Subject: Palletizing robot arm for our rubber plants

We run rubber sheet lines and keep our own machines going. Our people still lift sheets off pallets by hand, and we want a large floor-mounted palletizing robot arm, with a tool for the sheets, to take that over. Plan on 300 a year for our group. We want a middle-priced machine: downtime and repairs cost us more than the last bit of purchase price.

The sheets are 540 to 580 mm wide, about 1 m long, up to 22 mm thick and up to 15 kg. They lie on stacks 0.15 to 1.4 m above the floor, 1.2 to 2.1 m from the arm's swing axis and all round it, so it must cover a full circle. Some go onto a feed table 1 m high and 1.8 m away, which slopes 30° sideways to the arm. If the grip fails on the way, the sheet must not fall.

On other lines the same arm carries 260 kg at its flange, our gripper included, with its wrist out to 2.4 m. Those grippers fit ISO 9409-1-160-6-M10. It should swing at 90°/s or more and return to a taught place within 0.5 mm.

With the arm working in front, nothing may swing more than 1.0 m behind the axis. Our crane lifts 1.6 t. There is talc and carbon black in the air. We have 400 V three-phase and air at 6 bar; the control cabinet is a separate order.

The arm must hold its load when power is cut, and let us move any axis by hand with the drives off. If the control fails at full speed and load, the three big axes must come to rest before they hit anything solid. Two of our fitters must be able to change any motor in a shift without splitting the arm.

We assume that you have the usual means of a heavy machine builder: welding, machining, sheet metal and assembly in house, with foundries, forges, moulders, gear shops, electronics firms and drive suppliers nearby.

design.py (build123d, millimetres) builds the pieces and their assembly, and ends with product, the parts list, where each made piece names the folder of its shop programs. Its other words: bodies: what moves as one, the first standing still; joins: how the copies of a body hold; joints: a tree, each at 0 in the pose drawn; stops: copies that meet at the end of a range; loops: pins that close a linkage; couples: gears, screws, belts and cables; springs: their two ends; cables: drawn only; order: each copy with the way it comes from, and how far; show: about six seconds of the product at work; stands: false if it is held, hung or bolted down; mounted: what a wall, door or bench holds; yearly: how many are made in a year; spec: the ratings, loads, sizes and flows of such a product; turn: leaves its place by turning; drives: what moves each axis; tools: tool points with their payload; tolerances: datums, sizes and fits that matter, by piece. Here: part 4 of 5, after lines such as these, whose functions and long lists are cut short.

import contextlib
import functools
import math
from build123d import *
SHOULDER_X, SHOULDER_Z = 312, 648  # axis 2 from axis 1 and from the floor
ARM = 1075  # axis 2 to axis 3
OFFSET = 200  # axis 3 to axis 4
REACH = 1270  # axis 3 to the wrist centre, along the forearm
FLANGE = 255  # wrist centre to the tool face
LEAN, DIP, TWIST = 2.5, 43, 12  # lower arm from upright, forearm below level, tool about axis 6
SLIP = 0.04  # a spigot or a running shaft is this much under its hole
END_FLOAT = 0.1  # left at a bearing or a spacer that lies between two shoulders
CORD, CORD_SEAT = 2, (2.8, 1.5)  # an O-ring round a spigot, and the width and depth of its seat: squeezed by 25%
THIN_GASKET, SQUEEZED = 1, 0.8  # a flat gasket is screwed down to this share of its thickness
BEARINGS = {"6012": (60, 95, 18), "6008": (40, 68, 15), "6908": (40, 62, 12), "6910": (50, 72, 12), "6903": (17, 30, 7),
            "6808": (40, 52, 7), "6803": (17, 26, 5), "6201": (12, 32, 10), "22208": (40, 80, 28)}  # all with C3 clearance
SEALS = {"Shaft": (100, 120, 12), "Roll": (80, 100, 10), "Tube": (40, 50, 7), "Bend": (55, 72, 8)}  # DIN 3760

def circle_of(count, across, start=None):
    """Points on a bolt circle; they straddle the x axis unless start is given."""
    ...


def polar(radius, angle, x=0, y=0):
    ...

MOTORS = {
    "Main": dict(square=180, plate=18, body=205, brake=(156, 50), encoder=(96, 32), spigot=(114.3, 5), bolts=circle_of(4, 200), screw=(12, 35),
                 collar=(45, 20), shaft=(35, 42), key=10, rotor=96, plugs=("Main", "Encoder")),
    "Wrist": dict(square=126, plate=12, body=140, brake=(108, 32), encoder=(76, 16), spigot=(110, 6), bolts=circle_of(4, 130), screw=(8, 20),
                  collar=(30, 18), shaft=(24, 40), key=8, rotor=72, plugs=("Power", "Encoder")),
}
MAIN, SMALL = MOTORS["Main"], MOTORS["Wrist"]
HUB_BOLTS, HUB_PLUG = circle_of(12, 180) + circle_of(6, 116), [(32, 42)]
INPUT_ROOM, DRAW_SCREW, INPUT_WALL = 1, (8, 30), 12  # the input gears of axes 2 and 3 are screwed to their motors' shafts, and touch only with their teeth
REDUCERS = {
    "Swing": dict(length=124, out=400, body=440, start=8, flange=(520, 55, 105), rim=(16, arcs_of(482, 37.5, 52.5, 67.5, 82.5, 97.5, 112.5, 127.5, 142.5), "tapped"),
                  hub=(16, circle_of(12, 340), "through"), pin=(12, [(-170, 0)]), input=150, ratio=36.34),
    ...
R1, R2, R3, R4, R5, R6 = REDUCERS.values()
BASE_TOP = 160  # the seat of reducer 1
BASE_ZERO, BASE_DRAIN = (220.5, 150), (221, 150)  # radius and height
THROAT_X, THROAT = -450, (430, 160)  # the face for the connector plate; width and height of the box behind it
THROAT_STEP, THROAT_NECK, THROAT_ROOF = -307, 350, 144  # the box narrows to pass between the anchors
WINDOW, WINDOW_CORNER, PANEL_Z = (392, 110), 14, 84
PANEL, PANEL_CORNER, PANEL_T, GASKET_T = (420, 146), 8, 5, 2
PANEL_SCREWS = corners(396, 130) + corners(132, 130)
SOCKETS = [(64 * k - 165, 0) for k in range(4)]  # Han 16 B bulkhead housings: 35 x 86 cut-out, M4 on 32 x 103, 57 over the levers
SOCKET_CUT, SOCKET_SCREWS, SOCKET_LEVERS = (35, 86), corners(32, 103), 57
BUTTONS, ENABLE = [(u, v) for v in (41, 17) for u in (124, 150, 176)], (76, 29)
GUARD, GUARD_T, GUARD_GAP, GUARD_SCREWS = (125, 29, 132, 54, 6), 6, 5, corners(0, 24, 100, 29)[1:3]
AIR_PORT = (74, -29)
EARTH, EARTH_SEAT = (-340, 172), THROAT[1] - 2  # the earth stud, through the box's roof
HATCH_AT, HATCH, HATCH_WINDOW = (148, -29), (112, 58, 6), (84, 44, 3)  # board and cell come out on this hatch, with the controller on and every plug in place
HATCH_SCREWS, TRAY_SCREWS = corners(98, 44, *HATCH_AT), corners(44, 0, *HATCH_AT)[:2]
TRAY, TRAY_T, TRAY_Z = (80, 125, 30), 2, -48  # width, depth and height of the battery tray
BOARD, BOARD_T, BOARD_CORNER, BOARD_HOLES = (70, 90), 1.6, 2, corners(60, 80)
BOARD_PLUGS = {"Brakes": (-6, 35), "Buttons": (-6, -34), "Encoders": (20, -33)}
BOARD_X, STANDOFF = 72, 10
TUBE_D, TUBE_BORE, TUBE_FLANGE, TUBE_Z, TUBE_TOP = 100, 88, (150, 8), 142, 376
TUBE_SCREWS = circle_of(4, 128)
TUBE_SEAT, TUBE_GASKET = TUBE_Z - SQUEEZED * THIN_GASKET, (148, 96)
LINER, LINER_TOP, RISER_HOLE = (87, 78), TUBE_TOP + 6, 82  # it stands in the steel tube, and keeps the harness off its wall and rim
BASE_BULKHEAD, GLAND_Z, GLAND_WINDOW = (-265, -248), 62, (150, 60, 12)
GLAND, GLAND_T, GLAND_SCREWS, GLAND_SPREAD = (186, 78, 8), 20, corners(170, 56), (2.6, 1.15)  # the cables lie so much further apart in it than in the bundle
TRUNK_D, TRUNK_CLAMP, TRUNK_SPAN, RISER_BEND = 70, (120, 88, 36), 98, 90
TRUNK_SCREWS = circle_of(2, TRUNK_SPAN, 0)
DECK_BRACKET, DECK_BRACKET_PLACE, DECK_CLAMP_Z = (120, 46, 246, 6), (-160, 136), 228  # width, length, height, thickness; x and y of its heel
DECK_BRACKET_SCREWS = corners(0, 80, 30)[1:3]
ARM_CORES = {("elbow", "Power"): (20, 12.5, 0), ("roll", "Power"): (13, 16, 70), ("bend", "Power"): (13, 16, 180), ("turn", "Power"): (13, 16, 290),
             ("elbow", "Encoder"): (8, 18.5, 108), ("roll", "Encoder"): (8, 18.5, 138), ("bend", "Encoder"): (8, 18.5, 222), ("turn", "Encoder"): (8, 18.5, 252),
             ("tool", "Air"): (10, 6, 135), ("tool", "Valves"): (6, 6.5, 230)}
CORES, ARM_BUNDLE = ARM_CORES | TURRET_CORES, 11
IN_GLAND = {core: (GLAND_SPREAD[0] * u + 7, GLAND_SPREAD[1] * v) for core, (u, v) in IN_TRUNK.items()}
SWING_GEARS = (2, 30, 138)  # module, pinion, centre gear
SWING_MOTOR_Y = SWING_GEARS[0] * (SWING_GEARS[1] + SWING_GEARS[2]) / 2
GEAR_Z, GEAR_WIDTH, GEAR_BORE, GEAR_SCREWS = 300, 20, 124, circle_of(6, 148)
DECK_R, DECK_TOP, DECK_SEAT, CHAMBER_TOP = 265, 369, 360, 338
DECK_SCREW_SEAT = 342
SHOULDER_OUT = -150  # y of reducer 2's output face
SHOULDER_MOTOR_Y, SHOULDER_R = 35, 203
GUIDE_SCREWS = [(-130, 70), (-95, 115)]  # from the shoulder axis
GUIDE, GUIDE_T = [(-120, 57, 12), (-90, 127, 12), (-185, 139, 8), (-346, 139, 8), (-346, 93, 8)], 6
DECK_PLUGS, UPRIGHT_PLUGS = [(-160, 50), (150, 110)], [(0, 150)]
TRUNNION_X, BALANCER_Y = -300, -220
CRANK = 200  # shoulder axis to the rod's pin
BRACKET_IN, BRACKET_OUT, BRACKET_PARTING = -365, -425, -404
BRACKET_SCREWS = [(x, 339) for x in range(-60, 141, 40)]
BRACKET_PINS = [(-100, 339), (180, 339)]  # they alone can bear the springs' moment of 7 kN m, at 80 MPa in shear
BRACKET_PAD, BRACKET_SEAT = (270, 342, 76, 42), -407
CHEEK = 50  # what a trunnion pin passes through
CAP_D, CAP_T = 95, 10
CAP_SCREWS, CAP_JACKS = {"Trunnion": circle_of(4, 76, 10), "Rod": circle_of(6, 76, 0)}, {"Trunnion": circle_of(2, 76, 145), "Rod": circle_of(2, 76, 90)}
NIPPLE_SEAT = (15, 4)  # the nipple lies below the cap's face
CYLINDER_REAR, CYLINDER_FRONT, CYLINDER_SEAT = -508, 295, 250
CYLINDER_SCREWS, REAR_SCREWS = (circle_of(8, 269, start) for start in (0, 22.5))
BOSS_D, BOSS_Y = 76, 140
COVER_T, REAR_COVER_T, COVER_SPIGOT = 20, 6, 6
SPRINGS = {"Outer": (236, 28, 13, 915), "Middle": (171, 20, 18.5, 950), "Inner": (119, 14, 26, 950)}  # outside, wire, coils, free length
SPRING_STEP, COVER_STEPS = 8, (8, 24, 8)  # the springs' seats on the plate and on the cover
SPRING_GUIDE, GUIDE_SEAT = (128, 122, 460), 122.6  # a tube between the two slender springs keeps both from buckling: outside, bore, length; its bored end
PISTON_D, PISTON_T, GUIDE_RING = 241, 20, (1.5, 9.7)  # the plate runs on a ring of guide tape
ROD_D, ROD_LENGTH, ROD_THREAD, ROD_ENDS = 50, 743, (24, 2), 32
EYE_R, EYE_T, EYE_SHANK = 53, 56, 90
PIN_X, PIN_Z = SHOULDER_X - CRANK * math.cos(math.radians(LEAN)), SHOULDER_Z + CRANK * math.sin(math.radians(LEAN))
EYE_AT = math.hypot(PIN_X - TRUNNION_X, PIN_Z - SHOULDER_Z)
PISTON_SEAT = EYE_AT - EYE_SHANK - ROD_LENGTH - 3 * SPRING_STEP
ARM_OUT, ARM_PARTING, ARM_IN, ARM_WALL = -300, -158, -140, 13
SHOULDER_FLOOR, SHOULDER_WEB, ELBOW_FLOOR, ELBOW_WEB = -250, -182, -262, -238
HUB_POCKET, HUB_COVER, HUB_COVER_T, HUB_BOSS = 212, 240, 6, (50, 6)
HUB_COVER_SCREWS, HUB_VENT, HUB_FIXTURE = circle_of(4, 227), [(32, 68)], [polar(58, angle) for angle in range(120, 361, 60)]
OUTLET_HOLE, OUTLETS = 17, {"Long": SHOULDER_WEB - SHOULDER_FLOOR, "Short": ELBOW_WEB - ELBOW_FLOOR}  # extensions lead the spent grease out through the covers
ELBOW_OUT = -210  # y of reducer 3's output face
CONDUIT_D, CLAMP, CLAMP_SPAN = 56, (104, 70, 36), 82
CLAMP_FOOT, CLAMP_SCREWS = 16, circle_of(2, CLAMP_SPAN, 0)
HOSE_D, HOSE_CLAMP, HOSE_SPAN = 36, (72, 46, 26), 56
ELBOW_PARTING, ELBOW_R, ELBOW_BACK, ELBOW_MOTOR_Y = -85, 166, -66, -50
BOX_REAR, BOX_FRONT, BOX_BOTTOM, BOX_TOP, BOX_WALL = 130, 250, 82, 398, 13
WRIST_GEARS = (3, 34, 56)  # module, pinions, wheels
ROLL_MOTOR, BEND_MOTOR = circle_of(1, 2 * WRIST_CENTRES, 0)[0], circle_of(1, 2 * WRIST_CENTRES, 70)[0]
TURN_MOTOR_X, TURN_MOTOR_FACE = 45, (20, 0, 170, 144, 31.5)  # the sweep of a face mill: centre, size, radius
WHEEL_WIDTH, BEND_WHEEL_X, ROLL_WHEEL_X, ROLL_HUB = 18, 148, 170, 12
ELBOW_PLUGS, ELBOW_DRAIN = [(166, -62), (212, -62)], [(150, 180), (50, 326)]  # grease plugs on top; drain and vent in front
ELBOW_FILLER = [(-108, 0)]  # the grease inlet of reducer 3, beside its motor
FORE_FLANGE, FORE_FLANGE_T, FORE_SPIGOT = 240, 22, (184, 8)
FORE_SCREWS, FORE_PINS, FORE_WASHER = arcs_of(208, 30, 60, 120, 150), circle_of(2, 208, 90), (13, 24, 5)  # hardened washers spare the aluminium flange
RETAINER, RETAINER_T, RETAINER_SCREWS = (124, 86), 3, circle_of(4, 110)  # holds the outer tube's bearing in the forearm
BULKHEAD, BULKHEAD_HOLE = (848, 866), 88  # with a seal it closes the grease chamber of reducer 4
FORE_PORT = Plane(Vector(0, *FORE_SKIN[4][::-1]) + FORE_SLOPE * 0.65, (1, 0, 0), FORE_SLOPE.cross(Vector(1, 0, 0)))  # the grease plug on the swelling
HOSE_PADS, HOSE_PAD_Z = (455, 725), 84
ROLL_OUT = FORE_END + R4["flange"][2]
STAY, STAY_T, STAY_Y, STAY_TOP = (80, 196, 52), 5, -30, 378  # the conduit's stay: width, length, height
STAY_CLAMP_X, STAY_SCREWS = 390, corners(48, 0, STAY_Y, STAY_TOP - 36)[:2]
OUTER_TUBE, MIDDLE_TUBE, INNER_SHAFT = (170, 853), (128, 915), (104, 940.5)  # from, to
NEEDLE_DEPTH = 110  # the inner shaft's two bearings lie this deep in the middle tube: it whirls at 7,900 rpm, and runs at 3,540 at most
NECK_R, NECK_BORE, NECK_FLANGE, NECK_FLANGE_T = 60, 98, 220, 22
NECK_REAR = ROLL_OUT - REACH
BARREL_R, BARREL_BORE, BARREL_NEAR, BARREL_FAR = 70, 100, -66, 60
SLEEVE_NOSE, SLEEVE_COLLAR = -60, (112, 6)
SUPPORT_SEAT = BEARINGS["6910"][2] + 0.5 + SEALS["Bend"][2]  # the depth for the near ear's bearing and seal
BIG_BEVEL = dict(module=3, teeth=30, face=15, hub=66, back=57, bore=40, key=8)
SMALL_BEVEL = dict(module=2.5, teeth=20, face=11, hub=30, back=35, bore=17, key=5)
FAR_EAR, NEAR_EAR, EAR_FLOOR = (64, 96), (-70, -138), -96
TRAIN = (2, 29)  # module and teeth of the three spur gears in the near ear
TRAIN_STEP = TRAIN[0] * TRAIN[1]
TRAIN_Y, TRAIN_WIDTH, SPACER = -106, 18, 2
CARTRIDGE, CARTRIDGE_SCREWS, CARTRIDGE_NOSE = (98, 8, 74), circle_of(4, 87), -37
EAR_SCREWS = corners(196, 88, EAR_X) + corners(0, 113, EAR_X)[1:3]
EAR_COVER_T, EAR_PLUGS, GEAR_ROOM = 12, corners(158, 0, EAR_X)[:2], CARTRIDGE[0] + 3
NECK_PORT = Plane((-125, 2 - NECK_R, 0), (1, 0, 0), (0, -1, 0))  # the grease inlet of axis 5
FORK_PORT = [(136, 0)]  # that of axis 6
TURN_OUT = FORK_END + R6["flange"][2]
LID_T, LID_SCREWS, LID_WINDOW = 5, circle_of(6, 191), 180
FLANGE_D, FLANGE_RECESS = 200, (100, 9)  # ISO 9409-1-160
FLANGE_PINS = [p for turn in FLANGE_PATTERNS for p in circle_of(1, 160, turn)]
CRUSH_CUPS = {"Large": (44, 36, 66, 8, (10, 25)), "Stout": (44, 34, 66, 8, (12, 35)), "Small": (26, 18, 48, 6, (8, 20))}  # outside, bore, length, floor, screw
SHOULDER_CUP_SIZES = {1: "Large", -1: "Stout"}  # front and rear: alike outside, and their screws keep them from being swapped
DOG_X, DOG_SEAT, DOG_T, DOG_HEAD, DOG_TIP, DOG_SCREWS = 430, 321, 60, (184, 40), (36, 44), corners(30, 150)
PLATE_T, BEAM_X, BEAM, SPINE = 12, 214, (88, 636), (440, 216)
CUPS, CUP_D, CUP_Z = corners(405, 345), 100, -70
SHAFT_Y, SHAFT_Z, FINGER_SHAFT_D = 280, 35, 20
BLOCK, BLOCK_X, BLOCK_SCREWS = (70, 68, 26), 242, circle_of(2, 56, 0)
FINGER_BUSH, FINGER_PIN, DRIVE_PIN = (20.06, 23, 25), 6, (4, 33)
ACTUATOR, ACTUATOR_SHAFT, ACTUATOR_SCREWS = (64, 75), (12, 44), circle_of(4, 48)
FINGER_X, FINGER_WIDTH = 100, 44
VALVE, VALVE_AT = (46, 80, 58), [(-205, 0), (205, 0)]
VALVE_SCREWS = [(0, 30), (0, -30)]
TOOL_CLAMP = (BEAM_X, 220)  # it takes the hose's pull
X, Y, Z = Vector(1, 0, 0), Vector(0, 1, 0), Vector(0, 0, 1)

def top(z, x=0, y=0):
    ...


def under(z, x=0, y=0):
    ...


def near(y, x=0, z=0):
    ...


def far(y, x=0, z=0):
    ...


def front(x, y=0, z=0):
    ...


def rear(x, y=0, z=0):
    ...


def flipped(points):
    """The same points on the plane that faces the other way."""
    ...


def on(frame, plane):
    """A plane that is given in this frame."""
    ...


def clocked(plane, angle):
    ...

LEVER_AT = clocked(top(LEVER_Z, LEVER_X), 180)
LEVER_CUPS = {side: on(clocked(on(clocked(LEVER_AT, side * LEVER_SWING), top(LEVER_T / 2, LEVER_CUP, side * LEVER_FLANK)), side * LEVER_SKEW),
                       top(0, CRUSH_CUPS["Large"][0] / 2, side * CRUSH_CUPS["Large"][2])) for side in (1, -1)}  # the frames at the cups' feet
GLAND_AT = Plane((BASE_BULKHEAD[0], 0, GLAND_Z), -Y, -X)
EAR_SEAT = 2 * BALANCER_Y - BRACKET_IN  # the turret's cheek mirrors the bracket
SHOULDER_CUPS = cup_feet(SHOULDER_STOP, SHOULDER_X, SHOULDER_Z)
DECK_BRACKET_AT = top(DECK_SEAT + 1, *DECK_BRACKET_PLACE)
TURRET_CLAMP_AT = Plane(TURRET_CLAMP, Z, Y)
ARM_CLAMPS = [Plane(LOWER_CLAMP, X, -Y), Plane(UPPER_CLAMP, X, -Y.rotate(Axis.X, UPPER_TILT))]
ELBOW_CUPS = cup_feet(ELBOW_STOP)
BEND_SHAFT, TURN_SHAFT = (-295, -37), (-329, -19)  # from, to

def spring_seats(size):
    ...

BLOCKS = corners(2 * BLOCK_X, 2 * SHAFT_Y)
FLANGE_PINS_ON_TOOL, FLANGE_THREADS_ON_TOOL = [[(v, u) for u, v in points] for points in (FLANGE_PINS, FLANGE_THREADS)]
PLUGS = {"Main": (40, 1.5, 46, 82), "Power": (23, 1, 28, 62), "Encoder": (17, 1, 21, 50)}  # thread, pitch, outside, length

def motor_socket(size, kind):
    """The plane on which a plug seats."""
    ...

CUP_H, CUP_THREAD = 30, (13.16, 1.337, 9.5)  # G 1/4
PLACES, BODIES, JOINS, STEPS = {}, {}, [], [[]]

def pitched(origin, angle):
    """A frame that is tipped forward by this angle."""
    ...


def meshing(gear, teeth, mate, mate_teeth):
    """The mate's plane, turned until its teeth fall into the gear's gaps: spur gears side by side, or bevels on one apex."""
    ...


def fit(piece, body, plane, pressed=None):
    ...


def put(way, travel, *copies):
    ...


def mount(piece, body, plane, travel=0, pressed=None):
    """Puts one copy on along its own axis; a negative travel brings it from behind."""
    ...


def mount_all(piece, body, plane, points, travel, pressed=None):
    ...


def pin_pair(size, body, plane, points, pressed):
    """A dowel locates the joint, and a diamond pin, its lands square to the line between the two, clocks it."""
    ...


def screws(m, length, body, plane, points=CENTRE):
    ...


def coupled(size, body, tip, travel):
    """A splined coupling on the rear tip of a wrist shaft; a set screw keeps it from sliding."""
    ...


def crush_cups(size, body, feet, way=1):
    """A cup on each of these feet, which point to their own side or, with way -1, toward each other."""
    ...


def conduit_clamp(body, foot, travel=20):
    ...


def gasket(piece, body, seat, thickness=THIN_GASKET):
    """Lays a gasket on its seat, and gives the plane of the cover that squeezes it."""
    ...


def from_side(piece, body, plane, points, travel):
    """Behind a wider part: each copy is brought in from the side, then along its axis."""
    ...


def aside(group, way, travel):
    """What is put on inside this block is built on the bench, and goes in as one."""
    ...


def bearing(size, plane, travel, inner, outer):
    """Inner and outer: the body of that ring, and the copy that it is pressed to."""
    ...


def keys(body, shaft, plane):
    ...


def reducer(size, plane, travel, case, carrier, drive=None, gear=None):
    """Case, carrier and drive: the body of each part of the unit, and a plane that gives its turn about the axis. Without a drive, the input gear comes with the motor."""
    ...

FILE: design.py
def motor(axis, size, body, plane, rotor, pinion=None):
    """Rotor gives the turn of the shaft; a pinion (piece, plane) is keyed and screwed on first."""
    m, shaft = MOTORS[size], "turn shaft" if axis == "turn" else f"{axis} rotor"
    end = m["collar"][1] + m["shaft"][1]
    geared = REDUCERS[axis.title()]["length"] + 10 if axis in ("shoulder", "elbow") else 0
    with aside(f"{axis} motor", -plane.z_dir, end + geared + 60):
        parts = [fit(f"{size} rotor", shaft, Plane(plane.origin, rotor.x_dir, plane.z_dir))]
        parts += [fit(f"{size} {part}", body, plane) for part in ("stator", "brake", "encoder")]
        put(Z, 0, *parts)
        mount(f"{size} motor O-ring", body, plane.offset(CORD_SEAT[1] / 2), 70)
        if pinion:
            put(plane.z_dir, 60, fit(pinion[0], shaft, pinion[1]))
            mount("Pinion washer", shaft, plane.offset(end), 20)
            screws(8, 20, shaft, plane.offset(end + 4))
        if geared:
            mount(f"{axis.title()} reducer input", shaft, Plane(plane.offset(m["collar"][1] + geared).origin, rotor.x_dir, plane.z_dir), 60)
            mount("Screw M{}x{}".format(*DRAW_SCREW), shaft, plane.offset(end + INPUT_WALL), geared)
    screws(*m["screw"], body, on(plane, under(-m["plate"])), m["bolts"])
    for kind, plug in zip(("Power", "Encoder"), m["plugs"]):
        SOCKET_OF[axis, kind] = plug, body, on(plane, motor_socket(size, plug))


SOCKET_OF = {}

ARM_AT = pitched((SHOULDER_X, 0, SHOULDER_Z), LEAN)
FORE_AT = pitched(ARM_AT.from_local_coords((0, 0, ARM)), DIP)
WRIST_AT = pitched(FORE_AT.from_local_coords((REACH, 0, OFFSET)), DIP)
FORK_AT = pitched(WRIST_AT.origin, 90)
TOOL_AT = clocked(top(WRIST_AT.origin.Z - FLANGE, WRIST_AT.origin.X), TWIST)
BALANCER_AT = pitched((TRUNNION_X, BALANCER_Y, SHOULDER_Z), 90 - math.degrees(math.atan2(PIN_Z - SHOULDER_Z, PIN_X - TRUNNION_X)))
FORE_AXIS = on(FORE_AT, Plane((0, 0, OFFSET), Z, X))  # z along the forearm, keys on top
NECK_AXIS = FORE_AXIS.offset(REACH)
PANEL_AT = Plane((THROAT_X - SQUEEZED * GASKET_T, 0, PANEL_Z), -Y, -X)
TRAY_AT = top(PANEL_Z + TRAY_Z, PANEL_AT.origin.X - PANEL_T - SQUEEZED * THIN_GASKET, -HATCH_AT[0])
BOARD_AT = clocked(on(TRAY_AT, top(TRAY_T + STANDOFF, BOARD_X)), 90)
DECK_CLAMP_AT = on(DECK_BRACKET_AT, rear(0, 0, DECK_CLAMP_Z))

# ---------------------------------------------------------------- base and connector plate
mount("Base", "base", Plane.XY)
# The site's bonding lead goes under the stud's washer, and the harness's earth under its nut.
EARTH_TAG = clocked(under(THROAT_ROOF - 0.8, *EARTH), 180)
mount("Washer M8", "base", top(EARTH_SEAT, *EARTH), 20)
screws(8, 25, "base", top(EARTH_SEAT + 1.6, *EARTH))
mount("Lock washer", "base", under(THROAT_ROOF, *EARTH), 20)
mount("Ring terminal", "base", EARTH_TAG, 20)
mount("Nut M8", "base", EARTH_TAG.offset(1), 20)
STEPS[-1].append({"put": [fit("Harness gland", "base", GLAND_AT)], "path": [[-80, 0, 0], [0, 0, PANEL_Z - GLAND_Z], [-140, 0, 0]]})
screws(5, 30, "base", GLAND_AT.offset(GLAND_T), GLAND_SCREWS)
gasket("Connector gasket", "base", PANEL_AT.offset(-SQUEEZED * GASKET_T), GASKET_T)
with aside("connector plate", -X, 160):
    mount("Connector plate", "base", PANEL_AT)
    outside, inside = PANEL_AT.offset(PANEL_T), on(PANEL_AT, under(0))
    mount_all("Socket", "base", outside, SOCKETS, 40)
    screws(4, 10, "base", outside.offset(4), [(u + x, v + y) for u, v in SOCKETS for x, y in SOCKET_SCREWS])
    for button, nut, points in (("Release button", "Button nut", BUTTONS), ("Enabling button", "Enabling button nut", [ENABLE])):
        mount_all(button, "base", outside, points, 40)
        mount_all(nut, "base", inside, flipped(points), 30)
    mount("Button guard", "base", outside, 20)
    screws(4, 10, "base", outside.offset(GUARD_T), GUARD_SCREWS)
    mount_all("Air port", "base", outside, [AIR_PORT], 40)
    mount_all("Air port nut", "base", inside, flipped([AIR_PORT]), 30)
screws(6, 16, "base", outside, PANEL_SCREWS)
hatch = gasket("Hatch gasket", "base", outside)
with aside("hatch", -X, 150):
    mount("Battery hatch", "base", hatch)
    put(X, 20, fit("Battery tray", "base", TRAY_AT))
    screws(4, 6, "base", on(hatch, under(-TRAY_T)), flipped(TRAY_SCREWS))
    mount_all("Board spacer", "base", BOARD_AT.offset(-STANDOFF), BOARD_HOLES, 20)
    mount("Brake board", "base", BOARD_AT, 30)
    screws(3, 16, "base", BOARD_AT.offset(BOARD_T), BOARD_HOLES)
    mount_all("Nut M3", "base", on(BOARD_AT, under(-STANDOFF - TRAY_T)), BOARD_HOLES, 15)
screws(4, 10, "base", hatch.offset(PANEL_T), HATCH_SCREWS)
crush_cups("Large", "base", LEVER_CUPS, -1)
mount("Stop lever", "stop lever", LEVER_AT.offset(END_FLOAT), 20)
mount("Stop pin", "base", LEVER_AT, 100, "Base-1")
mount("Drain plug", "base", front(BASE_DRAIN[0] - 8, 0, BASE_DRAIN[1]), 25)

# ---------------------------------------------------------------- axis 1
mount("Cable tube", "base", gasket("Tube gasket", "base", top(TUBE_SEAT)), 40)
screws(6, 20, "base", top(TUBE_Z + TUBE_FLANGE[1]), TUBE_SCREWS)
reducer("Swing", under(BASE_TOP), -240, ("turret", Plane.XY), ("base", Plane.XY), ("swing input", Plane.XY))
screws(16, 130, "base", top(BASE_TOP + R1["length"] - 17), R1["hub"][1])
mount("Centre gear", "swing input", top(GEAR_Z), 100)
screws(8, 30, "swing input", top(GEAR_Z + GEAR_WIDTH), GEAR_SCREWS)
with aside("turret", Z, 160):
    mount("Turret", "turret", Plane.XY)
    put(-Z, 20, fit("Stop dog", "turret", Plane((DOG_X + DOG_T / 2, 0, DOG_SEAT), -Y, -X)))
    screws(16, 70, "turret", under(DOG_SEAT - DOG_HEAD[1], DOG_X), DOG_SCREWS)
    for side, size in SHOULDER_CUP_SIZES.items():
        crush_cups(size, "turret", {side: SHOULDER_CUPS[side]})
screws(16, 100, "turret", top(DECK_SCREW_SEAT), R1["rim"][1])
mount("Shaft seal", "turret", top(DECK_SEAT + 2 - SEALS["Shaft"][2]), 50, "Turret-1")
mount_all("Grease plug", "turret", top(DECK_SEAT + 2), DECK_PLUGS, 20)
JOINS.append([mount("Cable liner", "base", top(TUBE_SEAT), 250), "Base-1", "rests"])
with aside("harness bracket", Z, 30):
    mount("Harness bracket", "turret", DECK_BRACKET_AT)
    mount("Trunk clamp", "turret", DECK_CLAMP_AT, 20)
    screws(8, 30, "turret", DECK_CLAMP_AT.offset(CLAMP_FOOT), TRUNK_SCREWS)
    mount_all("Nut M8", "turret", on(DECK_CLAMP_AT, under(-DECK_BRACKET[3])), TRUNK_SCREWS, 20)
screws(8, 16, "turret", DECK_BRACKET_AT.offset(DECK_BRACKET[3]), DECK_BRACKET_SCREWS)
pinion = meshing(top(GEAR_Z), SWING_GEARS[2], top(GEAR_Z - 2, 0, SWING_MOTOR_Y), SWING_GEARS[1])
motor("swing", "Main", "turret", Plane((0, SWING_MOTOR_Y, DECK_SEAT), Y, -Z), pinion, ("Swing pinion", pinion))

# ---------------------------------------------------------------- axis 2 and the lower arm
shoulder = near(SHOULDER_OUT, SHOULDER_X, SHOULDER_Z)
reducer("Shoulder", shoulder, 120, ("turret", shoulder), ("arm", ARM_AT))
screws(12, 60, "turret", shoulder.offset(-R2["flange"][1]), R2["rim"][1])
motor_face = far(SHOULDER_MOTOR_Y, SHOULDER_X, SHOULDER_Z)
mount_all("Grease plug", "turret", motor_face, UPRIGHT_PLUGS, 20)
mount("Harness guide", "turret", on(motor_face, under(GUIDE_T)), -20)
screws(8, 16, "turret", motor_face.offset(GUIDE_T), flipped(GUIDE_SCREWS))
motor("shoulder", "Main", "turret", Plane(motor_face.origin, -Z, -Y), shoulder)
put(-Y, 250, fit("Lower arm", "arm", ARM_AT))
screws(16, 60, "arm", on(ARM_AT, near(SHOULDER_WEB)), HUB_BOLTS)

# ---------------------------------------------------------------- balancer
# The spring pack is built in a press. A slotted 2 mm shim between eye and bush then holds it at the length for the upright arm, where its pins go in and out freely.
with aside("balancer", -BALANCER_AT.z_dir, 1000):
    with aside("spring pack", BALANCER_AT.z_dir, 0):
        seat, mouth = BALANCER_AT.offset(PISTON_SEAT), BALANCER_AT.offset(CYLINDER_FRONT + COVER_T)
        mount("Balancer rod", "balancer rod", seat.offset(3 * SPRING_STEP))
        mount("Spring plate", "balancer rod", seat, -90)
        STEPS[-1].append({"put": [fit("Guide ring", "balancer rod", seat.offset(-(PISTON_T + GUIDE_RING[1]) / 2))], "in_place": "wound"})
        mount("Rod nut", "balancer rod", on(seat, under(-PISTON_T)), 50)
        for k, size in reversed(list(enumerate(SPRINGS))):
            mount(f"{size} spring", "balancer", seat.offset(k * SPRING_STEP + SLIP), 840)
        with aside("balancer cover", BALANCER_AT.z_dir, SPRING_GUIDE[2] + 120):
            mount("Balancer cover", "balancer", BALANCER_AT)
            mount("Spring guide", "balancer", BALANCER_AT.offset(spring_seats("Middle")[1]), -50, "Balancer cover-1")
            mount("Rod bush", "balancer", mouth, 60, "Balancer cover-1")
        with aside("rod eye", BALANCER_AT.z_dir, 50):
            eye = Plane(BALANCER_AT.from_local_coords((0, EYE_T / 2, EYE_AT)), BALANCER_AT.z_dir, -Y)
            mount("Rod eye", "balancer rod", eye)
            bearing("22208", eye.offset((EYE_T - BEARINGS["22208"][2]) / 2), 60, ("arm", None), ("balancer rod", "Rod eye-1"))
            mount("Eye ring", "balancer rod", eye.offset((EYE_T + BEARINGS["22208"][2]) / 2), 40, "Rod eye-1")
            for side in (eye, on(eye, under(EYE_T))):
                mount("Eye spacer", "arm", side.offset((EYE_T + BEARINGS["22208"][2]) / 2), 40)
    with aside("cylinder", -BALANCER_AT.z_dir, 840):
        mount("Balancer cylinder", "balancer", BALANCER_AT)
        for boss in (near(-BOSS_Y), far(BOSS_Y)):
            mount("Trunnion bush", "balancer", on(BALANCER_AT, boss), 30, "Balancer cylinder-1")
    screws(10, 35, "balancer", mouth, CYLINDER_SCREWS)
    lid = on(BALANCER_AT, under(CYLINDER_REAR))
    mount("Balancer lid", "balancer", lid, 20)
    screws(10, 20, "balancer", lid.offset(REAR_COVER_T), REAR_SCREWS)
mount_all("Dowel 20x50", "turret", near(BRACKET_IN + 25), BRACKET_PINS, 50, "Turret-1")
with aside("bracket", -Y, 60):
    mount("Balancer bracket", "turret", Plane.XY)
    conduit_clamp("turret", TURRET_CLAMP_AT)
screws(16, 70, "turret", near(BRACKET_SEAT), BRACKET_SCREWS)
for kind, body, cap, travel in (("Trunnion", "turret", near(BRACKET_IN - CHEEK, TRUNNION_X, SHOULDER_Z), 90),
                                ("Trunnion", "turret", far(EAR_SEAT + CHEEK, TRUNNION_X, SHOULDER_Z), 90),
                                ("Rod", "arm", on(ARM_AT, near(ARM_OUT + 4, -CRANK)), 180)):
    pin = mount(f"{kind} pin", body, cap, travel)
    screws(6, 16, body, cap.offset(CAP_T - 6), CAP_SCREWS[kind])
    mount("Grease nipple", body, cap.offset(CAP_T - NIPPLE_SEAT[1]), 20)
JOINS.append(["Bearing 22208 inner ring-1", pin, "press"])

# ---------------------------------------------------------------- axis 3
elbow = on(FORE_AT, near(ELBOW_OUT))
with aside("elbow", Y, 120):
    mount("Elbow housing", "forearm", FORE_AT)
    crush_cups("Small", "forearm", {side: on(FORE_AT, foot) for side, foot in ELBOW_CUPS.items()})
    reducer("Elbow", elbow, 60, ("forearm", FORE_AT), ("arm", ARM_AT))
    screws(10, 40, "forearm", elbow.offset(-R3["flange"][1] - 11), R3["rim"][1])
screws(16, 60, "arm", on(ARM_AT, near(ELBOW_WEB, 0, ARM)), HUB_BOLTS)
motor("elbow", "Main", "forearm", on(FORE_AT, Plane((0, ELBOW_MOTOR_Y, 0), -Z, -Y)), FORE_AT)
for z, floor, (size, length) in zip((0, ARM), (SHOULDER_FLOOR, ELBOW_FLOOR), OUTLETS.items()):
    cover = on(ARM_AT, near(floor + HUB_COVER_T, 0, z))
    mount_all(f"{size} grease extension", "arm", cover.offset(HUB_COVER_T - length), HUB_PLUG, length + 20)
    mount("Hub cover", "arm", cover, 70)
    screws(4, 10, "arm", cover.offset(HUB_COVER_T - 4), HUB_COVER_SCREWS)
    mount_all("Grease plug", "arm", cover.offset(HUB_COVER_T), HUB_PLUG, 20)
for foot in ARM_CLAMPS:
    conduit_clamp("arm", on(ARM_AT, foot), 100)

# ---------------------------------------------------------------- forearm: three shafts, one inside the other, and their motors
with aside("middle tube", FORE_AT.x_dir, 150):
    tube = mount("Middle tube", "bend shaft", FORE_AXIS)
    keys("bend shaft", tube, FORE_AXIS)
    for seat in (under(MIDDLE_TUBE[0] + NEEDLE_DEPTH), top(MIDDLE_TUBE[1] - NEEDLE_DEPTH)):
        mount("Needle bearing", "bend shaft", on(FORE_AXIS, seat), NEEDLE_DEPTH + 10, tube)
    mount("Bend wheel", "bend shaft", on(FORE_AXIS, under(BEND_WHEEL_X + WHEEL_WIDTH)), 60, tube)
    bearing("6008", FORE_AXIS.offset(MIDDLE_TUBE[0]), -30, ("bend shaft", tube), ("forearm", None))
with aside("inner shaft", -FORE_AT.x_dir, 950):
    shaft = mount("Inner shaft", "turn shaft", FORE_AXIS)
    keys("turn shaft", shaft, FORE_AXIS)
    mount("Motor coupling", "turn shaft", FORE_AXIS.offset(TURN_MOTOR_X + SMALL["collar"][1]), -40, shaft)
pin_pair("12x24", "forearm", on(FORE_AT, front(BOX_FRONT - 12, 0, OFFSET)), FORE_PINS, "Elbow housing-1")
with aside("forearm", FORE_AT.x_dir, 800):
    mount("Forearm", "forearm", FORE_AXIS)
    with aside("outer tube", -FORE_AT.x_dir, 680):
        tube = mount("Outer tube", "outer tube", FORE_AXIS)
        bearing("6012", FORE_AXIS.offset(BOX_FRONT - FORE_SPIGOT[1]), -110, ("outer tube", tube), ("forearm", "Forearm-1"))
    root = on(FORE_AXIS, under(BOX_FRONT - FORE_SPIGOT[1]))
    mount("Bearing retainer", "forearm", root, 90)
    screws(6, 16, "forearm", root.offset(RETAINER_T), RETAINER_SCREWS)
    mount("Wheel spacer", "outer tube", FORE_AXIS.offset(ROLL_WHEEL_X + WHEEL_WIDTH + ROLL_HUB), -90)
    keys("outer tube", tube, FORE_AXIS)
    mount("Roll wheel", "outer tube", FORE_AXIS.offset(ROLL_WHEEL_X), -90, tube)
    mount("Forearm O-ring", "forearm", FORE_AXIS.offset(BOX_FRONT - CORD_SEAT[1] / 2), -100)
    mount("Roll seal", "forearm", on(FORE_AXIS, under(BULKHEAD[1])), -130, "Forearm-1")
    mount("Grease plug", "forearm", on(FORE_AXIS, FORE_PORT), 20)
flange = on(FORE_AT, front(BOX_FRONT + FORE_FLANGE_T, 0, OFFSET))
from_side("Flange washer", "forearm", flange, FORE_SCREWS, 40)
from_side("Screw M12x45", "forearm", flange.offset(FORE_WASHER[2]), FORE_SCREWS, 50)
for side, ports in ((top(BOX_TOP), ELBOW_PLUGS), (front(BOX_FRONT), ELBOW_DRAIN), (far(ELBOW_MOTOR_Y), ELBOW_FILLER)):
    mount_all("Grease plug", "forearm", on(FORE_AT, side), ports, 20)
for axis, (y, z), teeth in (("roll", ROLL_MOTOR, rear(ROLL_WHEEL_X + WHEEL_WIDTH)), ("bend", BEND_MOTOR, front(BEND_WHEEL_X))):
    pinion = meshing(FORE_AXIS, WRIST_GEARS[2], on(FORE_AT, on(top(OFFSET + z, 0, y), teeth)), WRIST_GEARS[1])
    motor(axis, "Wrist", "forearm", on(FORE_AT, Plane((BOX_REAR, y, OFFSET + z), Y, X)), pinion, ("Wrist pinion", pinion))
motor("turn", "Wrist", "forearm", on(FORE_AT, Plane((TURN_MOTOR_X, 0, OFFSET), Y, X)), FORE_AXIS)
reducer("Roll", FORE_AXIS.offset(ROLL_OUT), 160, ("forearm", FORE_AXIS), ("wrist", on(FORE_AT, front(0))), ("outer tube", FORE_AXIS))
screws(8, 40, "forearm", FORE_AXIS.offset(ROLL_OUT - R4["flange"][1]), R4["rim"][1])

# ---------------------------------------------------------------- wrist: each bevel's plane has its origin at the apex
neck_bevels = on(NECK_AXIS, under(0))
bend_bevel = meshing(neck_bevels, BIG_BEVEL["teeth"], on(WRIST_AT, far(0)), BIG_BEVEL["teeth"])
train = [meshing(neck_bevels, SMALL_BEVEL["teeth"], on(FORK_AT, near(0)), SMALL_BEVEL["teeth"])]
for k in (1, 2):
    train.append(meshing(train[-1], TRAIN[1], on(FORK_AT, near(0, k * TRAIN_STEP)), TRAIN[1]))
turn_bevel = meshing(train[2], SMALL_BEVEL["teeth"], on(FORK_AT, front(2 * TRAIN_STEP)), SMALL_BEVEL["teeth"])
TOOL_FLANGE_AT = Plane(TOOL_AT.origin + Z * (FLANGE - TURN_OUT), TOOL_AT.y_dir, -Z)


def cartridge(body, axis, x):
    """A cross shaft with its bevel, in two bearings."""
    seat = on(FORK_AT, near(EAR_FLOOR, x))
    with aside(body, -Y, 140):
        housing = mount("Cartridge", "fork", seat)
        if not x:
            mount("Bend seal", "wrist", axis.offset(-BARREL_NEAR - SEALS["Bend"][2]), -45, "Wrist housing-1")
            bearing("6910", axis.offset(-BARREL_NEAR - SUPPORT_SEAT), -45, ("fork", housing), ("wrist", None))
        shaft = mount("Cross shaft", body, axis, 120)
        for z, way in ((-CARTRIDGE_NOSE, -40), (-EAR_FLOOR + CARTRIDGE[1] - BEARINGS["6903"][2], 40)):
            bearing("6903", axis.offset(z), way, (body, shaft), ("fork", None))
        for z, way in ((SMALL_BEVEL["back"], -30), (-TRAIN_Y - SPACER, 30)):
            mount("Gear spacer", body, axis.offset(z), way)
        keys(body, shaft, axis)
        mount("Small bevel", body, axis, -30, shaft)
    screws(6, 20, "fork", seat.offset(CARTRIDGE[1]), CARTRIDGE_SCREWS)
    mount("Train gear", body, axis.offset(-TRAIN_Y), 45, shaft)
    mount("Shaft washer", body, axis.offset(TRAIN_WIDTH - TRAIN_Y), 25)
    screws(5, 10, body, axis.offset(TRAIN_WIDTH - TRAIN_Y + 2.5))


# The housing goes on without its fork: the bevels can then be turned through the open barrel until the splines enter, and a straight driver passes to the screws.
with aside("wrist", FORE_AT.x_dir, 160):
    mount("Wrist housing", "wrist", WRIST_AT)
    with aside("neck", -FORE_AT.x_dir, 280):
        sleeve = mount("Neck sleeve", "wrist", NECK_AXIS, pressed="Wrist housing-1")
        tube = mount("Bend shaft", "bend shaft", NECK_AXIS, 260)
        for z, way, seat in ((NECK_REAR, -70, None), (SLEEVE_NOSE - BEARINGS["6908"][2], 50, sleeve)):
            bearing("6908", NECK_AXIS.offset(z), way, ("bend shaft", tube), ("wrist", seat))
        shaft = mount("Turn shaft", "turn shaft", NECK_AXIS, 320)
        for z, way in ((BEND_SHAFT[0], -40), (BEND_SHAFT[1] - BEARINGS["6803"][2], 40)):
            bearing("6803", NECK_AXIS.offset(z), way, ("turn shaft", shaft), ("bend shaft", None))
        mount("Bevel spacer", "bend shaft", NECK_AXIS.offset(SLEEVE_NOSE), 60)
        mount("Gear spacer", "turn shaft", NECK_AXIS.offset(BEND_SHAFT[1]), 30)
        for piece, body, copy, travel in (("Big bevel", "bend shaft", tube, -60), ("Small bevel", "turn shaft", shaft, -30)):
            keys(body, copy, NECK_AXIS)
            mount(piece, body, neck_bevels, travel, copy)
        coupled("Inner", "turn shaft", TURN_SHAFT[0], -40)
        coupled("Middle", "bend shaft", BEND_SHAFT[0], -100)
    mount("Grease plug", "wrist", on(WRIST_AT, NECK_PORT), 20)
    mount_all("Grease plug", "wrist", on(WRIST_AT, front(NECK_REAR + NECK_FLANGE_T)), R4["way"][1], 20)
from_side("Screw M10x40", "wrist", on(WRIST_AT, front(NECK_REAR + NECK_FLANGE_T)), R4["hub"][1], 45)
put(FORK_AT.x_dir, 260, fit("Wrist fork", "fork", FORK_AT))
bend = on(FORK_AT, near(BARREL_FAR))
reducer("Bend", bend, -100, ("fork", FORK_AT), ("wrist", WRIST_AT), ("bend input", bend_bevel), "Big bevel")
screws(12, 100, "wrist", on(WRIST_AT, far(BARREL_FAR + R5["length"] - 13)), R5["hub"][1])
mount_all("Grease plug", "fork", on(FORK_AT, far(FAR_EAR[1])), FORK_PORT, 20)
lid = gasket("Lid gasket", "fork", on(FORK_AT, far(BARREL_FAR + R5["length"])))
mount("Reducer lid", "fork", lid, 20)
screws(4, 12, "fork", lid.offset(LID_T), LID_SCREWS)
mount("Grease plug", "fork", lid.offset(LID_T), 20)
# The seats of both ears, and both of the barrel, are bored in line. The near ear's bearing goes in first, and the fork settles on it before it is screwed to the reducer.
cartridge("first cross shaft", train[0], 0)
screws(8, 35, "fork", on(FORK_AT, far(BARREL_FAR + R5["flange"][2])), R5["rim"][1])
cartridge("second cross shaft", train[2], 2 * TRAIN_STEP)
pin = mount("Idler pin", "fork", train[1].offset(-EAR_FLOOR), 70, "Wrist fork-1")
with aside("idler", -Y, 45):
    gear = mount("Idler gear", "idler", train[1].offset(-TRAIN_Y))
    bearing("6201", train[1].offset(4 - TRAIN_Y), 30, ("fork", pin), ("idler", gear))
mount("Idler washer", "fork", train[1].offset(14 - TRAIN_Y), 30)
screws(5, 12, "fork", train[1].offset(17 - TRAIN_Y))
cover = gasket("Cover gasket", "fork", on(FORK_AT, near(NEAR_EAR[1])))
mount("Gear cover", "fork", cover, 20)
screws(4, 16, "fork", cover.offset(EAR_COVER_T - 5), EAR_SCREWS)
mount_all("Grease plug", "fork", cover.offset(EAR_COVER_T), EAR_PLUGS, 20)
turn = on(FORK_AT, front(TURN_OUT))
reducer("Turn", turn, 90, ("fork", turn), ("flange", TOOL_FLANGE_AT), ("turn input", turn_bevel), "Small bevel")
screws(8, 35, "fork", turn.offset(-R6["flange"][1]), R6["rim"][1])
mount("Grease plug", "flange", TOOL_FLANGE_AT, 20)
mount("Tool flange", "flange", TOOL_FLANGE_AT, 20)
screws(8, 20, "flange", TOOL_FLANGE_AT.offset(FLANGE - TURN_OUT - FLANGE_RECESS[1] - 8.5), R6["hub"][1])

# ---------------------------------------------------------------- the motors' plugs, and holders for the conduit and the hose
for plug, *socket in SOCKET_OF.values():
    mount(f"{plug} plug", *socket, 25)
stay = on(FORE_AT, under(STAY_TOP, BOX_FRONT, STAY_Y))
put(FORE_AT.x_dir, 20, fit("Conduit stay", "forearm", stay))
screws(8, 20, "forearm", on(FORE_AT, front(BOX_FRONT + STAY_T)), STAY_SCREWS)
STAY_CLAMP_AT = on(FORE_AT, top(STAY_TOP, STAY_CLAMP_X, STAY_Y))
conduit_clamp("forearm", STAY_CLAMP_AT)
mount_all("Nut M8", "forearm", on(STAY_CLAMP_AT, under(-STAY_T)), CLAMP_SCREWS, 20)
for x in HOSE_PADS:
    foot = clocked(on(FORE_AT, top(OFFSET + HOSE_PAD_Z, x)), 90)
    mount("Hose clamp", "forearm", foot, 20)
    screws(6, 25, "forearm", foot.offset(CLAMP_FOOT), circle_of(2, HOSE_SPAN, 0))

# ---------------------------------------------------------------- tool
FINGER_SIDES = {"near fingers": -1, "far fingers": 1}
plate_under = on(TOOL_AT, under(-PLATE_T))
pin_pair("10x24", "flange", TOOL_FLANGE_AT.offset(FLANGE - TURN_OUT - 13), FLANGE_PINS, "Tool flange-1")
with aside("tool", -Z, 120):
    mount("Tool plate", "flange", TOOL_AT.offset(-PLATE_T))
    for body, side in FINGER_SIDES.items():
        axis = on(TOOL_AT, Plane((0, side * SHAFT_Y, SHAFT_Z), Y * side, X))
        ends = [on(TOOL_AT, Plane((end * (BLOCK_X + BLOCK[2] / 2), side * SHAFT_Y, SHAFT_Z), Y * -end, X * -end)) for end in (-1, 1)]
        with aside(body, Z, 30):
            shaft = mount("Finger shaft", body, axis)
            for end in (-1, 1):
                plane = on(TOOL_AT, Plane((end * FINGER_X - side * FINGER_WIDTH / 2, side * SHAFT_Y, SHAFT_Z), Y * side, X * side))
                put(axis.z_dir * end, 200, fit("Finger", body, plane))
                mount("Dowel 6x40", body, on(axis, rear(20, 0, end * FINGER_X)), 50, shaft)
            for k, plane in enumerate(ends):
                with aside(f"{body}, block {k + 1}", -plane.z_dir, 70):
                    block = mount("Bearing block", "flange", plane)
                    mount("Finger bush", "flange", plane.offset(0.5), 40, block)
            put(-axis.z_dir, 60, fit("Actuator case", "flange", ends[0]), fit("Actuator shaft", body, ends[0]))
            screws(5, 30, "flange", ends[0].offset(BLOCK[2] - 6), ACTUATOR_SCREWS)
            mount("Dowel 4x20", body, on(ends[0], front(-10, 0, DRIVE_PIN[1])), 30, shaft)
    screws(6, 25, "flange", plate_under, [(x, y + u) for x, y in BLOCKS for u, _ in BLOCK_SCREWS])
    mount_all("Spring plunger", "flange", TOOL_AT.offset(-PLATE_T), CUPS, -40)
    mount_all("Suction cup", "flange", TOOL_AT.offset(CUP_Z + CUP_H), CUPS, -20)
    for piece, at in zip(("Finger valve", "Vacuum ejector"), VALVE_AT):
        mount_all(piece, "flange", TOOL_AT, [at], 20)
        screws(5, 25, "flange", on(TOOL_AT, top(14, *at)), VALVE_SCREWS)
    foot = clocked(on(TOOL_AT, top(0, *TOOL_CLAMP)), 90)
    mount("Hose clamp", "flange", foot, 20)
    screws(6, 25, "flange", foot.offset(CLAMP_FOOT), circle_of(2, HOSE_SPAN, 0))
screws(10, 25, "flange", plate_under, flipped(FLANGE_THREADS_ON_TOOL))


# ================================================================ harness
def spots(body, frame, points, way=None):
    """Points of a route. A clamp, a gland or a plug also sets the way that it runs there."""
    return [(body, frame.from_local_coords(p), None if way is None else frame.from_local_coords(way) - frame.origin) for p in points]


def ways(route):
    """The way that a route runs at each of its points."""
    legs = [(b[1] - a[1]) / (b[1] - a[1]).length ** 2 for a, b in zip(route, route[1:])]
    return [(u + v if way is None else way).normalized() for (_, _, way), u, v in zip(route, legs[:1] + legs, legs + legs[-1:])]


def cable(d, finish, route):
    return {"d": d, "finish": finish, "through": [[body, [round(v, 1) for v in p], [round(v, 3) for v in way]] for (body, p, _), way in zip(route, ways(route))]}


def beside(route, u, v):
    """One cable's place in the bundle, all along a route."""
    side, out = Y, []
    for (body, p, held), way in zip(route, ways(route)):
        side = (side - way * side.dot(way)).normalized()
        out.append((body, p + side * u + way.cross(side) * v, held))
    return out


def clamped(body, foot, size=CLAMP):
    return spots(body, foot, [(0, side * size[2] / 2, size[1] / 2) for side in (-1, 1)], Y)


def into(axis, kind):
    """The end, straight into a motor's plug."""
    plug, body, seat = SOCKET_OF[axis, kind]
    return spots(body, seat, [(0, 0, PLUGS[plug][3])], -Z)


def from_panel(u, v):
    return spots("base", PANEL_AT, [(u, v, PANEL_T - 22)], -Z)


def from_socket(k, u, v):
    return spots("base", PANEL_AT, [(SOCKETS[k][0] + u, v, PANEL_T - 20)], -Z)


def through_gland(start, core):
    """Two even bends from the connector plate to a cable's own hole in the gland."""
    u, v = IN_GLAND[core]
    hole = spots("base", GLAND_AT, [(-u, v, GLAND_T), (-u, v, 0)], -Z)
    chord = hole[0][1] - start[0][1]
    return start + [("base", start[0][1] + chord / 2, chord * 2 * chord.X / chord.length ** 2 - X)] + hole


def to_board(plug, x, behind=26):
    """The end of a lead, down into one of the board's plugs: from so far behind it, or straight."""
    u, v = BOARD_PLUGS[plug]
    return spots("base", BOARD_AT, [(u + x, v - behind, 35)], Y if behind else -Z) + spots("base", BOARD_AT, [(u + x, v, 8)], -Z)


WORLD = Plane.XY
# Axis 1. The cables run singly from the gland, round a bend of four diameters of the thickest, into a loose fabric sleeve that stands in the liner and arches over the turret.
# Nothing grips them between the gland and the trunk clamp: half a turn twists 1.35 m, 135 degrees a metre, and the arch gives the outer cables the length that they need.
BEND_TOP = GLAND_Z + RISER_BEND
FOOT_BEND = spots("base", WORLD, [(-RISER_BEND, 0, GLAND_Z)], X) + spots("base", WORLD, [(x, 0, z) for x, z in [polar(RISER_BEND, -45, -RISER_BEND, BEND_TOP)]])
RISER = (spots("base", WORLD, [(0, 0, BEND_TOP), (0, 0, 260)], Z) + spots("turret", WORLD, [(0, 0, LINER_TOP)], Z)
         + spots("turret", WORLD, [(34, 18, 500), (72, 42, 569), (94, 66, 642), (83, 83, 723), (16, 95, 796), (-80, 108, 811), (-160, 122, 765), (-193, 130, 708)])
         + clamped("turret", DECK_CLAMP_AT, TRUNK_CLAMP))
ARM_RISER = beside(FOOT_BEND + RISER, -ARM_BUNDLE, 0)
# The arm's cables go on round the back of the turret and under the balancer. This stretch lies still between two clamps.
SLEEVE = spots("turret", WORLD, [(-222, 110, 481), (-263, 63, 412), (-302, -14, 376), (-314, -108, 373), (-284, -199, 388), (-217, -265, 404), (-135, -307, 414), (-47, -331, 417)])
# Axes 2 and 3 each bend a conduit that is clamped at both ends, 660 and 900 long. It runs outside the arm, clear of the lug for the balancer's rod, and is slack over the whole range.
LOWER_CONDUIT = (clamped("turret", TURRET_CLAMP_AT) + spots("turret", WORLD, [(165, -337, 420), (263, -345, 443)])
                 + spots("arm", ARM_AT, [(41, -358, -135), (80, -346, -25), (92, -307, 56), (90, -282, 100)]) + clamped("arm", on(ARM_AT, ARM_CLAMPS[0])))
IN_ARM = spots("arm", ARM_AT, [(85, -233, 389), (79, -216, 535), (72, -213, 670), (66, -231, 793)])
STAY_AXIS = STAY_TOP + CLAMP[1] / 2
UPPER_CONDUIT = (clamped("arm", on(ARM_AT, ARM_CLAMPS[1])) + spots("arm", ARM_AT, [(75, -357, 1000), (107, -413, 1025), (155, -453, 1032), (232, -475, 1030)])
                 + spots("forearm", FORE_AT, [(270, -451, 174), (319, -380, 230), (345, -280, 278), (373, -190, 357)]) + clamped("forearm", STAY_CLAMP_AT))
OVER_MOTORS = spots("forearm", FORE_AT, [(384, 40, STAY_AXIS), (350, 96, 410), (290, 130, 402), (225, 157, 383), (150, 192, 348)]) + spots("forearm", FORE_AT, [(75, 228, 318)], (-75, 36, -30))
# The hose outside the wrist belongs to the tool. Its loop allows a third of a turn each way on axes 4 and 6; the limits that are set with this tool keep within that.
HOSE_END = [(TOOL_CLAMP[0] + x, TOOL_CLAMP[1], HOSE_CLAMP[1] / 2) for x in (-45, -15, 15)]
HOSE = (spots("forearm", FORE_AT, [(x, 0, OFFSET + HOSE_PAD_Z + HOSE_CLAMP[1] / 2) for x in (HOSE_PADS[0] - 40, HOSE_PADS[0], HOSE_PADS[1], HOSE_PADS[1] + 20)]
              + [(860, 2, 352), (980, 10, 380), (1120, 25, 400)]) + spots("wrist", FORE_AT, [(1243, 45, 416), (1435, 95, 450)])
        + spots("fork", TOOL_AT, [(370, 110, 215), (290, 160, 205), (170, 185, 225)]) + spots("flange", TOOL_AT, [(70, 200, 205), (25, 215, 120), (75, 220, 42), *HOSE_END]))
TAILS = {
    ("swing", "Power"): spots("turret", WORLD, [(-196, 180, 507), (-202, 235, 488), (-191, 285, 504), (-172, 307, 522)]),
    ("swing", "Encoder"): spots("turret", WORLD, [(-238, 189, 492), (-250, 282, 529), (-172, 312, 576), (-107, 321, 590)]),
    ("shoulder", "Power"): spots("turret", WORLD, [(-209, 168, 483), (-129, 239, 393), (0, 280, 430), (97, 257, 474), (163, 232, 491)]),
    ("shoulder", "Encoder"): spots("turret", WORLD, [(-185, 216, 465), (-80, 256, 470), (15, 275, 479), (99, 276, 486), (174, 270, 491)]),
    ("elbow", "Power"): spots("forearm", FORE_AT, [(-17, 229, 254), (-86, 206, 183), (-112, 172, 104), (-141, 133, 40), (-181, 127, -51), (-166, 135, -117), (-144, 138, -140)]),
    ("elbow", "Encoder"): spots("forearm", FORE_AT, [(-28, 251, 269), (-112, 233, 188), (-119, 198, 74), (-83, 174, -25), (-119, 169, -93), (-109, 174, -134), (-89, 180, -151)]),
    ("roll", "Power"): spots("forearm", FORE_AT, [(-28, 310, 322), (-37, 326, 301), (-36, 325, 244)]),
    ("roll", "Encoder"): spots("forearm", FORE_AT, [(44, 252, 297), (52, 279, 255), (38, 306, 216), (-4, 305, 188)]),
    ("bend", "Power"): spots("forearm", FORE_AT, [(41, 244, 327), (8, 239, 329), (-17, 218, 337)]),
    ("bend", "Encoder"): spots("forearm", FORE_AT, [(42, 248, 317), (7, 237, 312), (-20, 210, 310)]),
    ("turn", "Power"): spots("forearm", FORE_AT, [(29, 245, 298), (-25, 237, 283), (-70, 222, 257), (-104, 191, 227)]),
    ("turn", "Encoder"): spots("forearm", FORE_AT, [(27, 245, 296), (-27, 231, 269), (-74, 214, 236), (-108, 184, 196)]),
}
TIED = {("elbow", "Power"): 6, ("bend", "Power"): 1, ("turn", "Power"): 2, ("turn", "Encoder"): 3}
TRUNK = ARM_RISER + SLEEVE + LOWER_CONDUIT + IN_ARM + UPPER_CONDUIT
TO_HOSE = spots("forearm", FORE_AT, [(392, 40, 408), (385, 92, 378), (350, 112, 338), (312, 80, 316), (318, 26, 308), (365, 1, 307)])
BLUE, RUBBER = "#3f74c8 plastic", "black rubber"

# Supply, from the controller's cabinet to the four sockets on the base:
# - 400 V three-phase from six servo drives. Each of sockets 1 to 3 feeds one of axes 1 to 3 (28 A rated, 85 A peak: 100 A contacts, 4 x 10 mm2, M40 plug)
#   and one of axes 4 to 6 (11 A rated, 33 A peak: 40 A contacts, 4 x 2.5 mm2, M23 plug). The drives end a peak within 3 s, which warms a core by 4 K at most.
#   Each motor's power cable has an earth core and a pair for its brake; a 10 mm2 lead earths the base from socket 1.
# - 24 V DC, 6 A, from the safety board for the six brakes (1.2 A and 0.6 A each), two through each of sockets 1 to 3. A lead from each socket takes these lines
#   to pins 3 to 8 of the brake board's J1. The cabinet's two-channel stop circuit cuts the drives and these 24 V.
# - 24 V DC, 6 A, to lift a brake by hand, through socket 4. The cabinet passes them only through a break contact of the drives' contactor, so never while the drives are on.
#   Plus runs through the enabling button to pins 1 and 2 of J1, and from there through the fuse and a release button to that brake; minus runs to pins 9 and 10.
# - 5 V, 0.2 A from each drive for its encoder and winding sensor, through socket 4; a 3.6 V lithium cell on the brake board keeps the turn counts, through J3 and socket 4.
# - 24 V DC, 0.5 A from the cabinet's outputs for the finger valve and the ejector, and one input for the vacuum switch, through socket 4.
# - Air at 6 bar from the port on the base to the ejector and the finger valve.
CABLES = [cable(TRUNK_D, "#b9bcbd fabric", RISER), cable(50, "#b9bcbd fabric", ARM_RISER[-1:] + SLEEVE + LOWER_CONDUIT[:1]),
          cable(CONDUIT_D, "black plastic", LOWER_CONDUIT), cable(CONDUIT_D, "black plastic", UPPER_CONDUIT),
          cable(20, RUBBER, UPPER_CONDUIT[-1:] + TO_HOSE + HOSE[:2]), cable(HOSE_D - 4, "#5d5a40 fabric", HOSE[1:4]), cable(HOSE_D, RUBBER, HOSE[2:])]
for core in TAILS:
    (axis, kind), (d, *place) = core, CORES[core]
    k = ["swing", "shoulder", "elbow", "roll", "bend", "turn"].index(axis)
    start = from_socket(k % 3, 0, 30 * (k // 3) - 20) if kind == "Power" else from_socket(3, 14 * (k // 3) - 7, 16 * (k % 3) - 16)
    run = beside(TRUNK + OVER_MOTORS if core in ARM_CORES else FOOT_BEND + RISER, *polar(*place))
    CABLES.append(cable(d, RUBBER, through_gland(start, core) + run + TAILS[core] + into(*core)))
    if core in TIED:  # a white tie marks the lead
        (_, at, _), way = TAILS[core][TIED[core]], ways(TAILS[core] + into(*core))[TIED[core]]
        tie = circle_of(6, d + 2, 0)
        CABLES.append(cable(2, "white plastic", [spots("forearm", Plane(at, z_dir=way), [(u, v, 0)], (-v, u, 0))[0] for u, v in tie + tie[:1]]))
CABLES.append(cable(6, "#7fae2b plastic", from_socket(0, -10, 38) + spots("base", EARTH_TAG, [(62, 0, 14), (42, 0, 4), (27.2, 0, 3.4)])))
valve_x, ejector_x = VALVE_AT[0][0], VALVE_AT[1][0]
half, high = VALVE[1] / 2 - 17, VALVE[2]
CABLES += [
    cable(CORES["tool", "Air"][0], BLUE, through_gland(from_panel(*AIR_PORT), ("tool", "Air")) + beside(TRUNK, *polar(*CORES["tool", "Air"][1:])) + beside(TO_HOSE + HOSE, 5, 0)
          + spots("flange", TOOL_AT, [(268, 205, 26), (275, 155, 32), (228, 105, 36), (ejector_x, 60, 36), (ejector_x, half, 36)])),
    cable(CORES["tool", "Valves"][0], RUBBER, through_gland(from_socket(3, 0, -32), ("tool", "Valves")) + beside(TRUNK, *polar(*CORES["tool", "Valves"][1:])) + beside(TO_HOSE + HOSE, -5, 0)
          + spots("flange", TOOL_AT, [(262, 205, 36), (266, 158, 46), (226, 108, 50), (ejector_x, 60, 50), (ejector_x, half, 50)])),
    cable(5, RUBBER, spots("flange", TOOL_AT, [(ejector_x, -half, 50), (190, -75, 52), (90, -125, 30), (-90, -125, 30), (-190, -75, 52), (valve_x, -half, 50)])),
    cable(8, BLUE, spots("flange", TOOL_AT, [(ejector_x, -half, 36), (195, -85, 34), (95, -140, 18), (-95, -140, 18), (-195, -85, 34), (valve_x, -half, 36)])),
]
for x, y in CUPS:
    way = math.copysign(1, y)
    around = [(150, way * 60, 50), (95, way * 118, 48), (-60, way * 150, 52)] if x < 0 else [(158, way * 40, 55), (168, way * 115, 72)]
    CABLES.append(cable(6, BLUE, spots("flange", TOOL_AT, [(ejector_x - VALVE[0] / 2, way * (6 if x < 0 else 15), 30), *around, (x + (35 if x < 0 else -12), y - way * 8, 62), (x, y, 34), (x, y, 14)])))
for side in FINGER_SIDES.values():
    for u in (-10, 10):
        x, y = -BLOCK_X - BLOCK[2] / 2 - 30, side * SHAFT_Y + u
        CABLES.append(cable(6, BLUE, spots("flange", TOOL_AT, [(valve_x - VALVE[0] / 2, side * 11 + u / 2, 30), (valve_x - 55, side * 30 + u, 38), (x, side * 130 + u, 75),
                                                                (x, y - side * 45, 112), (x, y, 96), (x, y, SHAFT_Z + ACTUATOR[0] / 2 + 10)])))
# The board's leads lie in loops, so that it can be drawn out on its hatch.
for k, (u, v) in enumerate(BUTTONS):
    CABLES.append(cable(3, RUBBER, from_panel(u, v) + spots("base", PANEL_AT, [((u + HATCH_AT[0]) / 2, 44, -68)]) + to_board("Buttons", 3 * k - 7.5, 0)))
LOOP = [(50, 34, -115), (105, 8, -105)]
for k in range(3):  # the brakes' lines
    CABLES.append(cable(5, RUBBER, from_socket(k, 8, 34) + spots("base", PANEL_AT, [(SOCKETS[k][0] + 45, 42, -95), *[(u, v, w - 6 * k) for u, v, w in LOOP]]) + to_board("Brakes", 6 * k - 6)))
CABLES += [
    cable(3, RUBBER, from_socket(3, 9, 40) + spots("base", PANEL_AT, [(55, 36, -40)]) + spots("base", PANEL_AT, [(ENABLE[0] - 2, ENABLE[1], PANEL_T - 22)], Z)),  # hand release: plus to the enabling button
    cable(3, RUBBER, from_panel(ENABLE[0] + 2, ENABLE[1]) + spots("base", PANEL_AT, [(92, 20, -95), (140, 2, -100)]) + to_board("Brakes", -12)),  # and on to the board
    cable(3, RUBBER, from_socket(3, 9, 30) + spots("base", PANEL_AT, [(55, 22, -80), (105, 2, -92)]) + to_board("Brakes", 12)),  # minus
    cable(4, RUBBER, from_socket(3, -2, 34) + spots("base", PANEL_AT, [(35, 30, -90), (75, 36, -130), (112, 36, -116)]) + to_board("Encoders", 0, 0)),  # the encoders' back-up
]


# ================================================================ what is made and what is bought
WHITE, BLACK = "#f2f4f3 paint", "#1c1d1f paint"
IRON, GEAR_STEEL, SHAFT_STEEL, ALUMINIUM, SHEET_STEEL = "ductile iron", "case-hardening steel 16MnCr5", "steel C45", "aluminium 6061-T6", "mild steel S235"

MADE = {
    ("cast iron", WHITE): ["Base"],
    (IRON, WHITE): ["Turret", "Balancer bracket", "Balancer cylinder", "Lower arm", "Elbow housing", "Wrist housing", "Wrist fork", "Rod eye"],
    ("aluminium A356", WHITE): ["Forearm"],
    (GEAR_STEEL, "steel"): ["Centre gear", "Swing pinion", "Wrist pinion", "Roll wheel", "Bend wheel", "Train gear", "Idler gear"],
    (SHAFT_STEEL, "steel"): ["Idler pin", "Outer tube", "Middle tube", "Inner shaft", "Motor coupling", "Middle coupling", "Inner coupling", "Neck sleeve",
                             "Bend shaft", "Turn shaft", "Cross shaft", "Cartridge", "Spring plate", "Cable tube", "Spring guide", "Eye spacer", "Stop pin"],
    (SHAFT_STEEL, WHITE): ["Tool flange", "Balancer cover", "Trunnion pin", "Rod pin"],
    ("structural steel S355", WHITE): ["Stop lever", "Stop dog"],
    ("hardened shaft steel", "steel"): ["Balancer rod"],
    ("stainless steel 304", "steel"): ["Finger shaft"],
    (SHEET_STEEL, "steel"): ["Bearing retainer"],
    ("structural steel S355", "blackened steel"): [f"{size} crush cup" for size in CRUSH_CUPS],
    ("spring steel", "blackened steel"): [f"{size} spring" for size in SPRINGS],
    (SHEET_STEEL, WHITE): ["Balancer lid", "Reducer lid", "Connector plate", "Button guard", "Battery hatch", "Battery tray", "Harness bracket", "Harness guide", "Conduit stay"],
    (ALUMINIUM, WHITE): ["Hub cover", "Gear cover"],
    (ALUMINIUM, "aluminium"): ["Tool plate", "Bearing block"],
    ("acetal (POM)", "white plastic"): ["Finger", "Cable liner"],
    ("rubber NBR", "black rubber"): ["Connector gasket", "Hatch gasket", "Tube gasket", "Lid gasket", "Cover gasket"],
    ("FR4", "green plastic"): ["Brake board"],
}
PIECES = {name: {"folder": name.lower().replace(" ", "_"), "material": material, "finish": finish} for (material, finish), names in MADE.items() for name in names}
PIECES["Balancer rod"]["threads"] = [{"male": True, "d": ROD_THREAD[0], "pitch": ROD_THREAD[1], "from": [0, 0, ROD_LENGTH + 4], "to": [0, 0, ROD_LENGTH + ROD_ENDS]}]
PIECES["Rod eye"]["threads"] = [{"male": False, "d": ROD_THREAD[0], "pitch": ROD_THREAD[1], "from": [-EYE_SHANK, 0, EYE_T / 2], "to": [ROD_ENDS + 3 - EYE_SHANK, 0, EYE_T / 2]}]
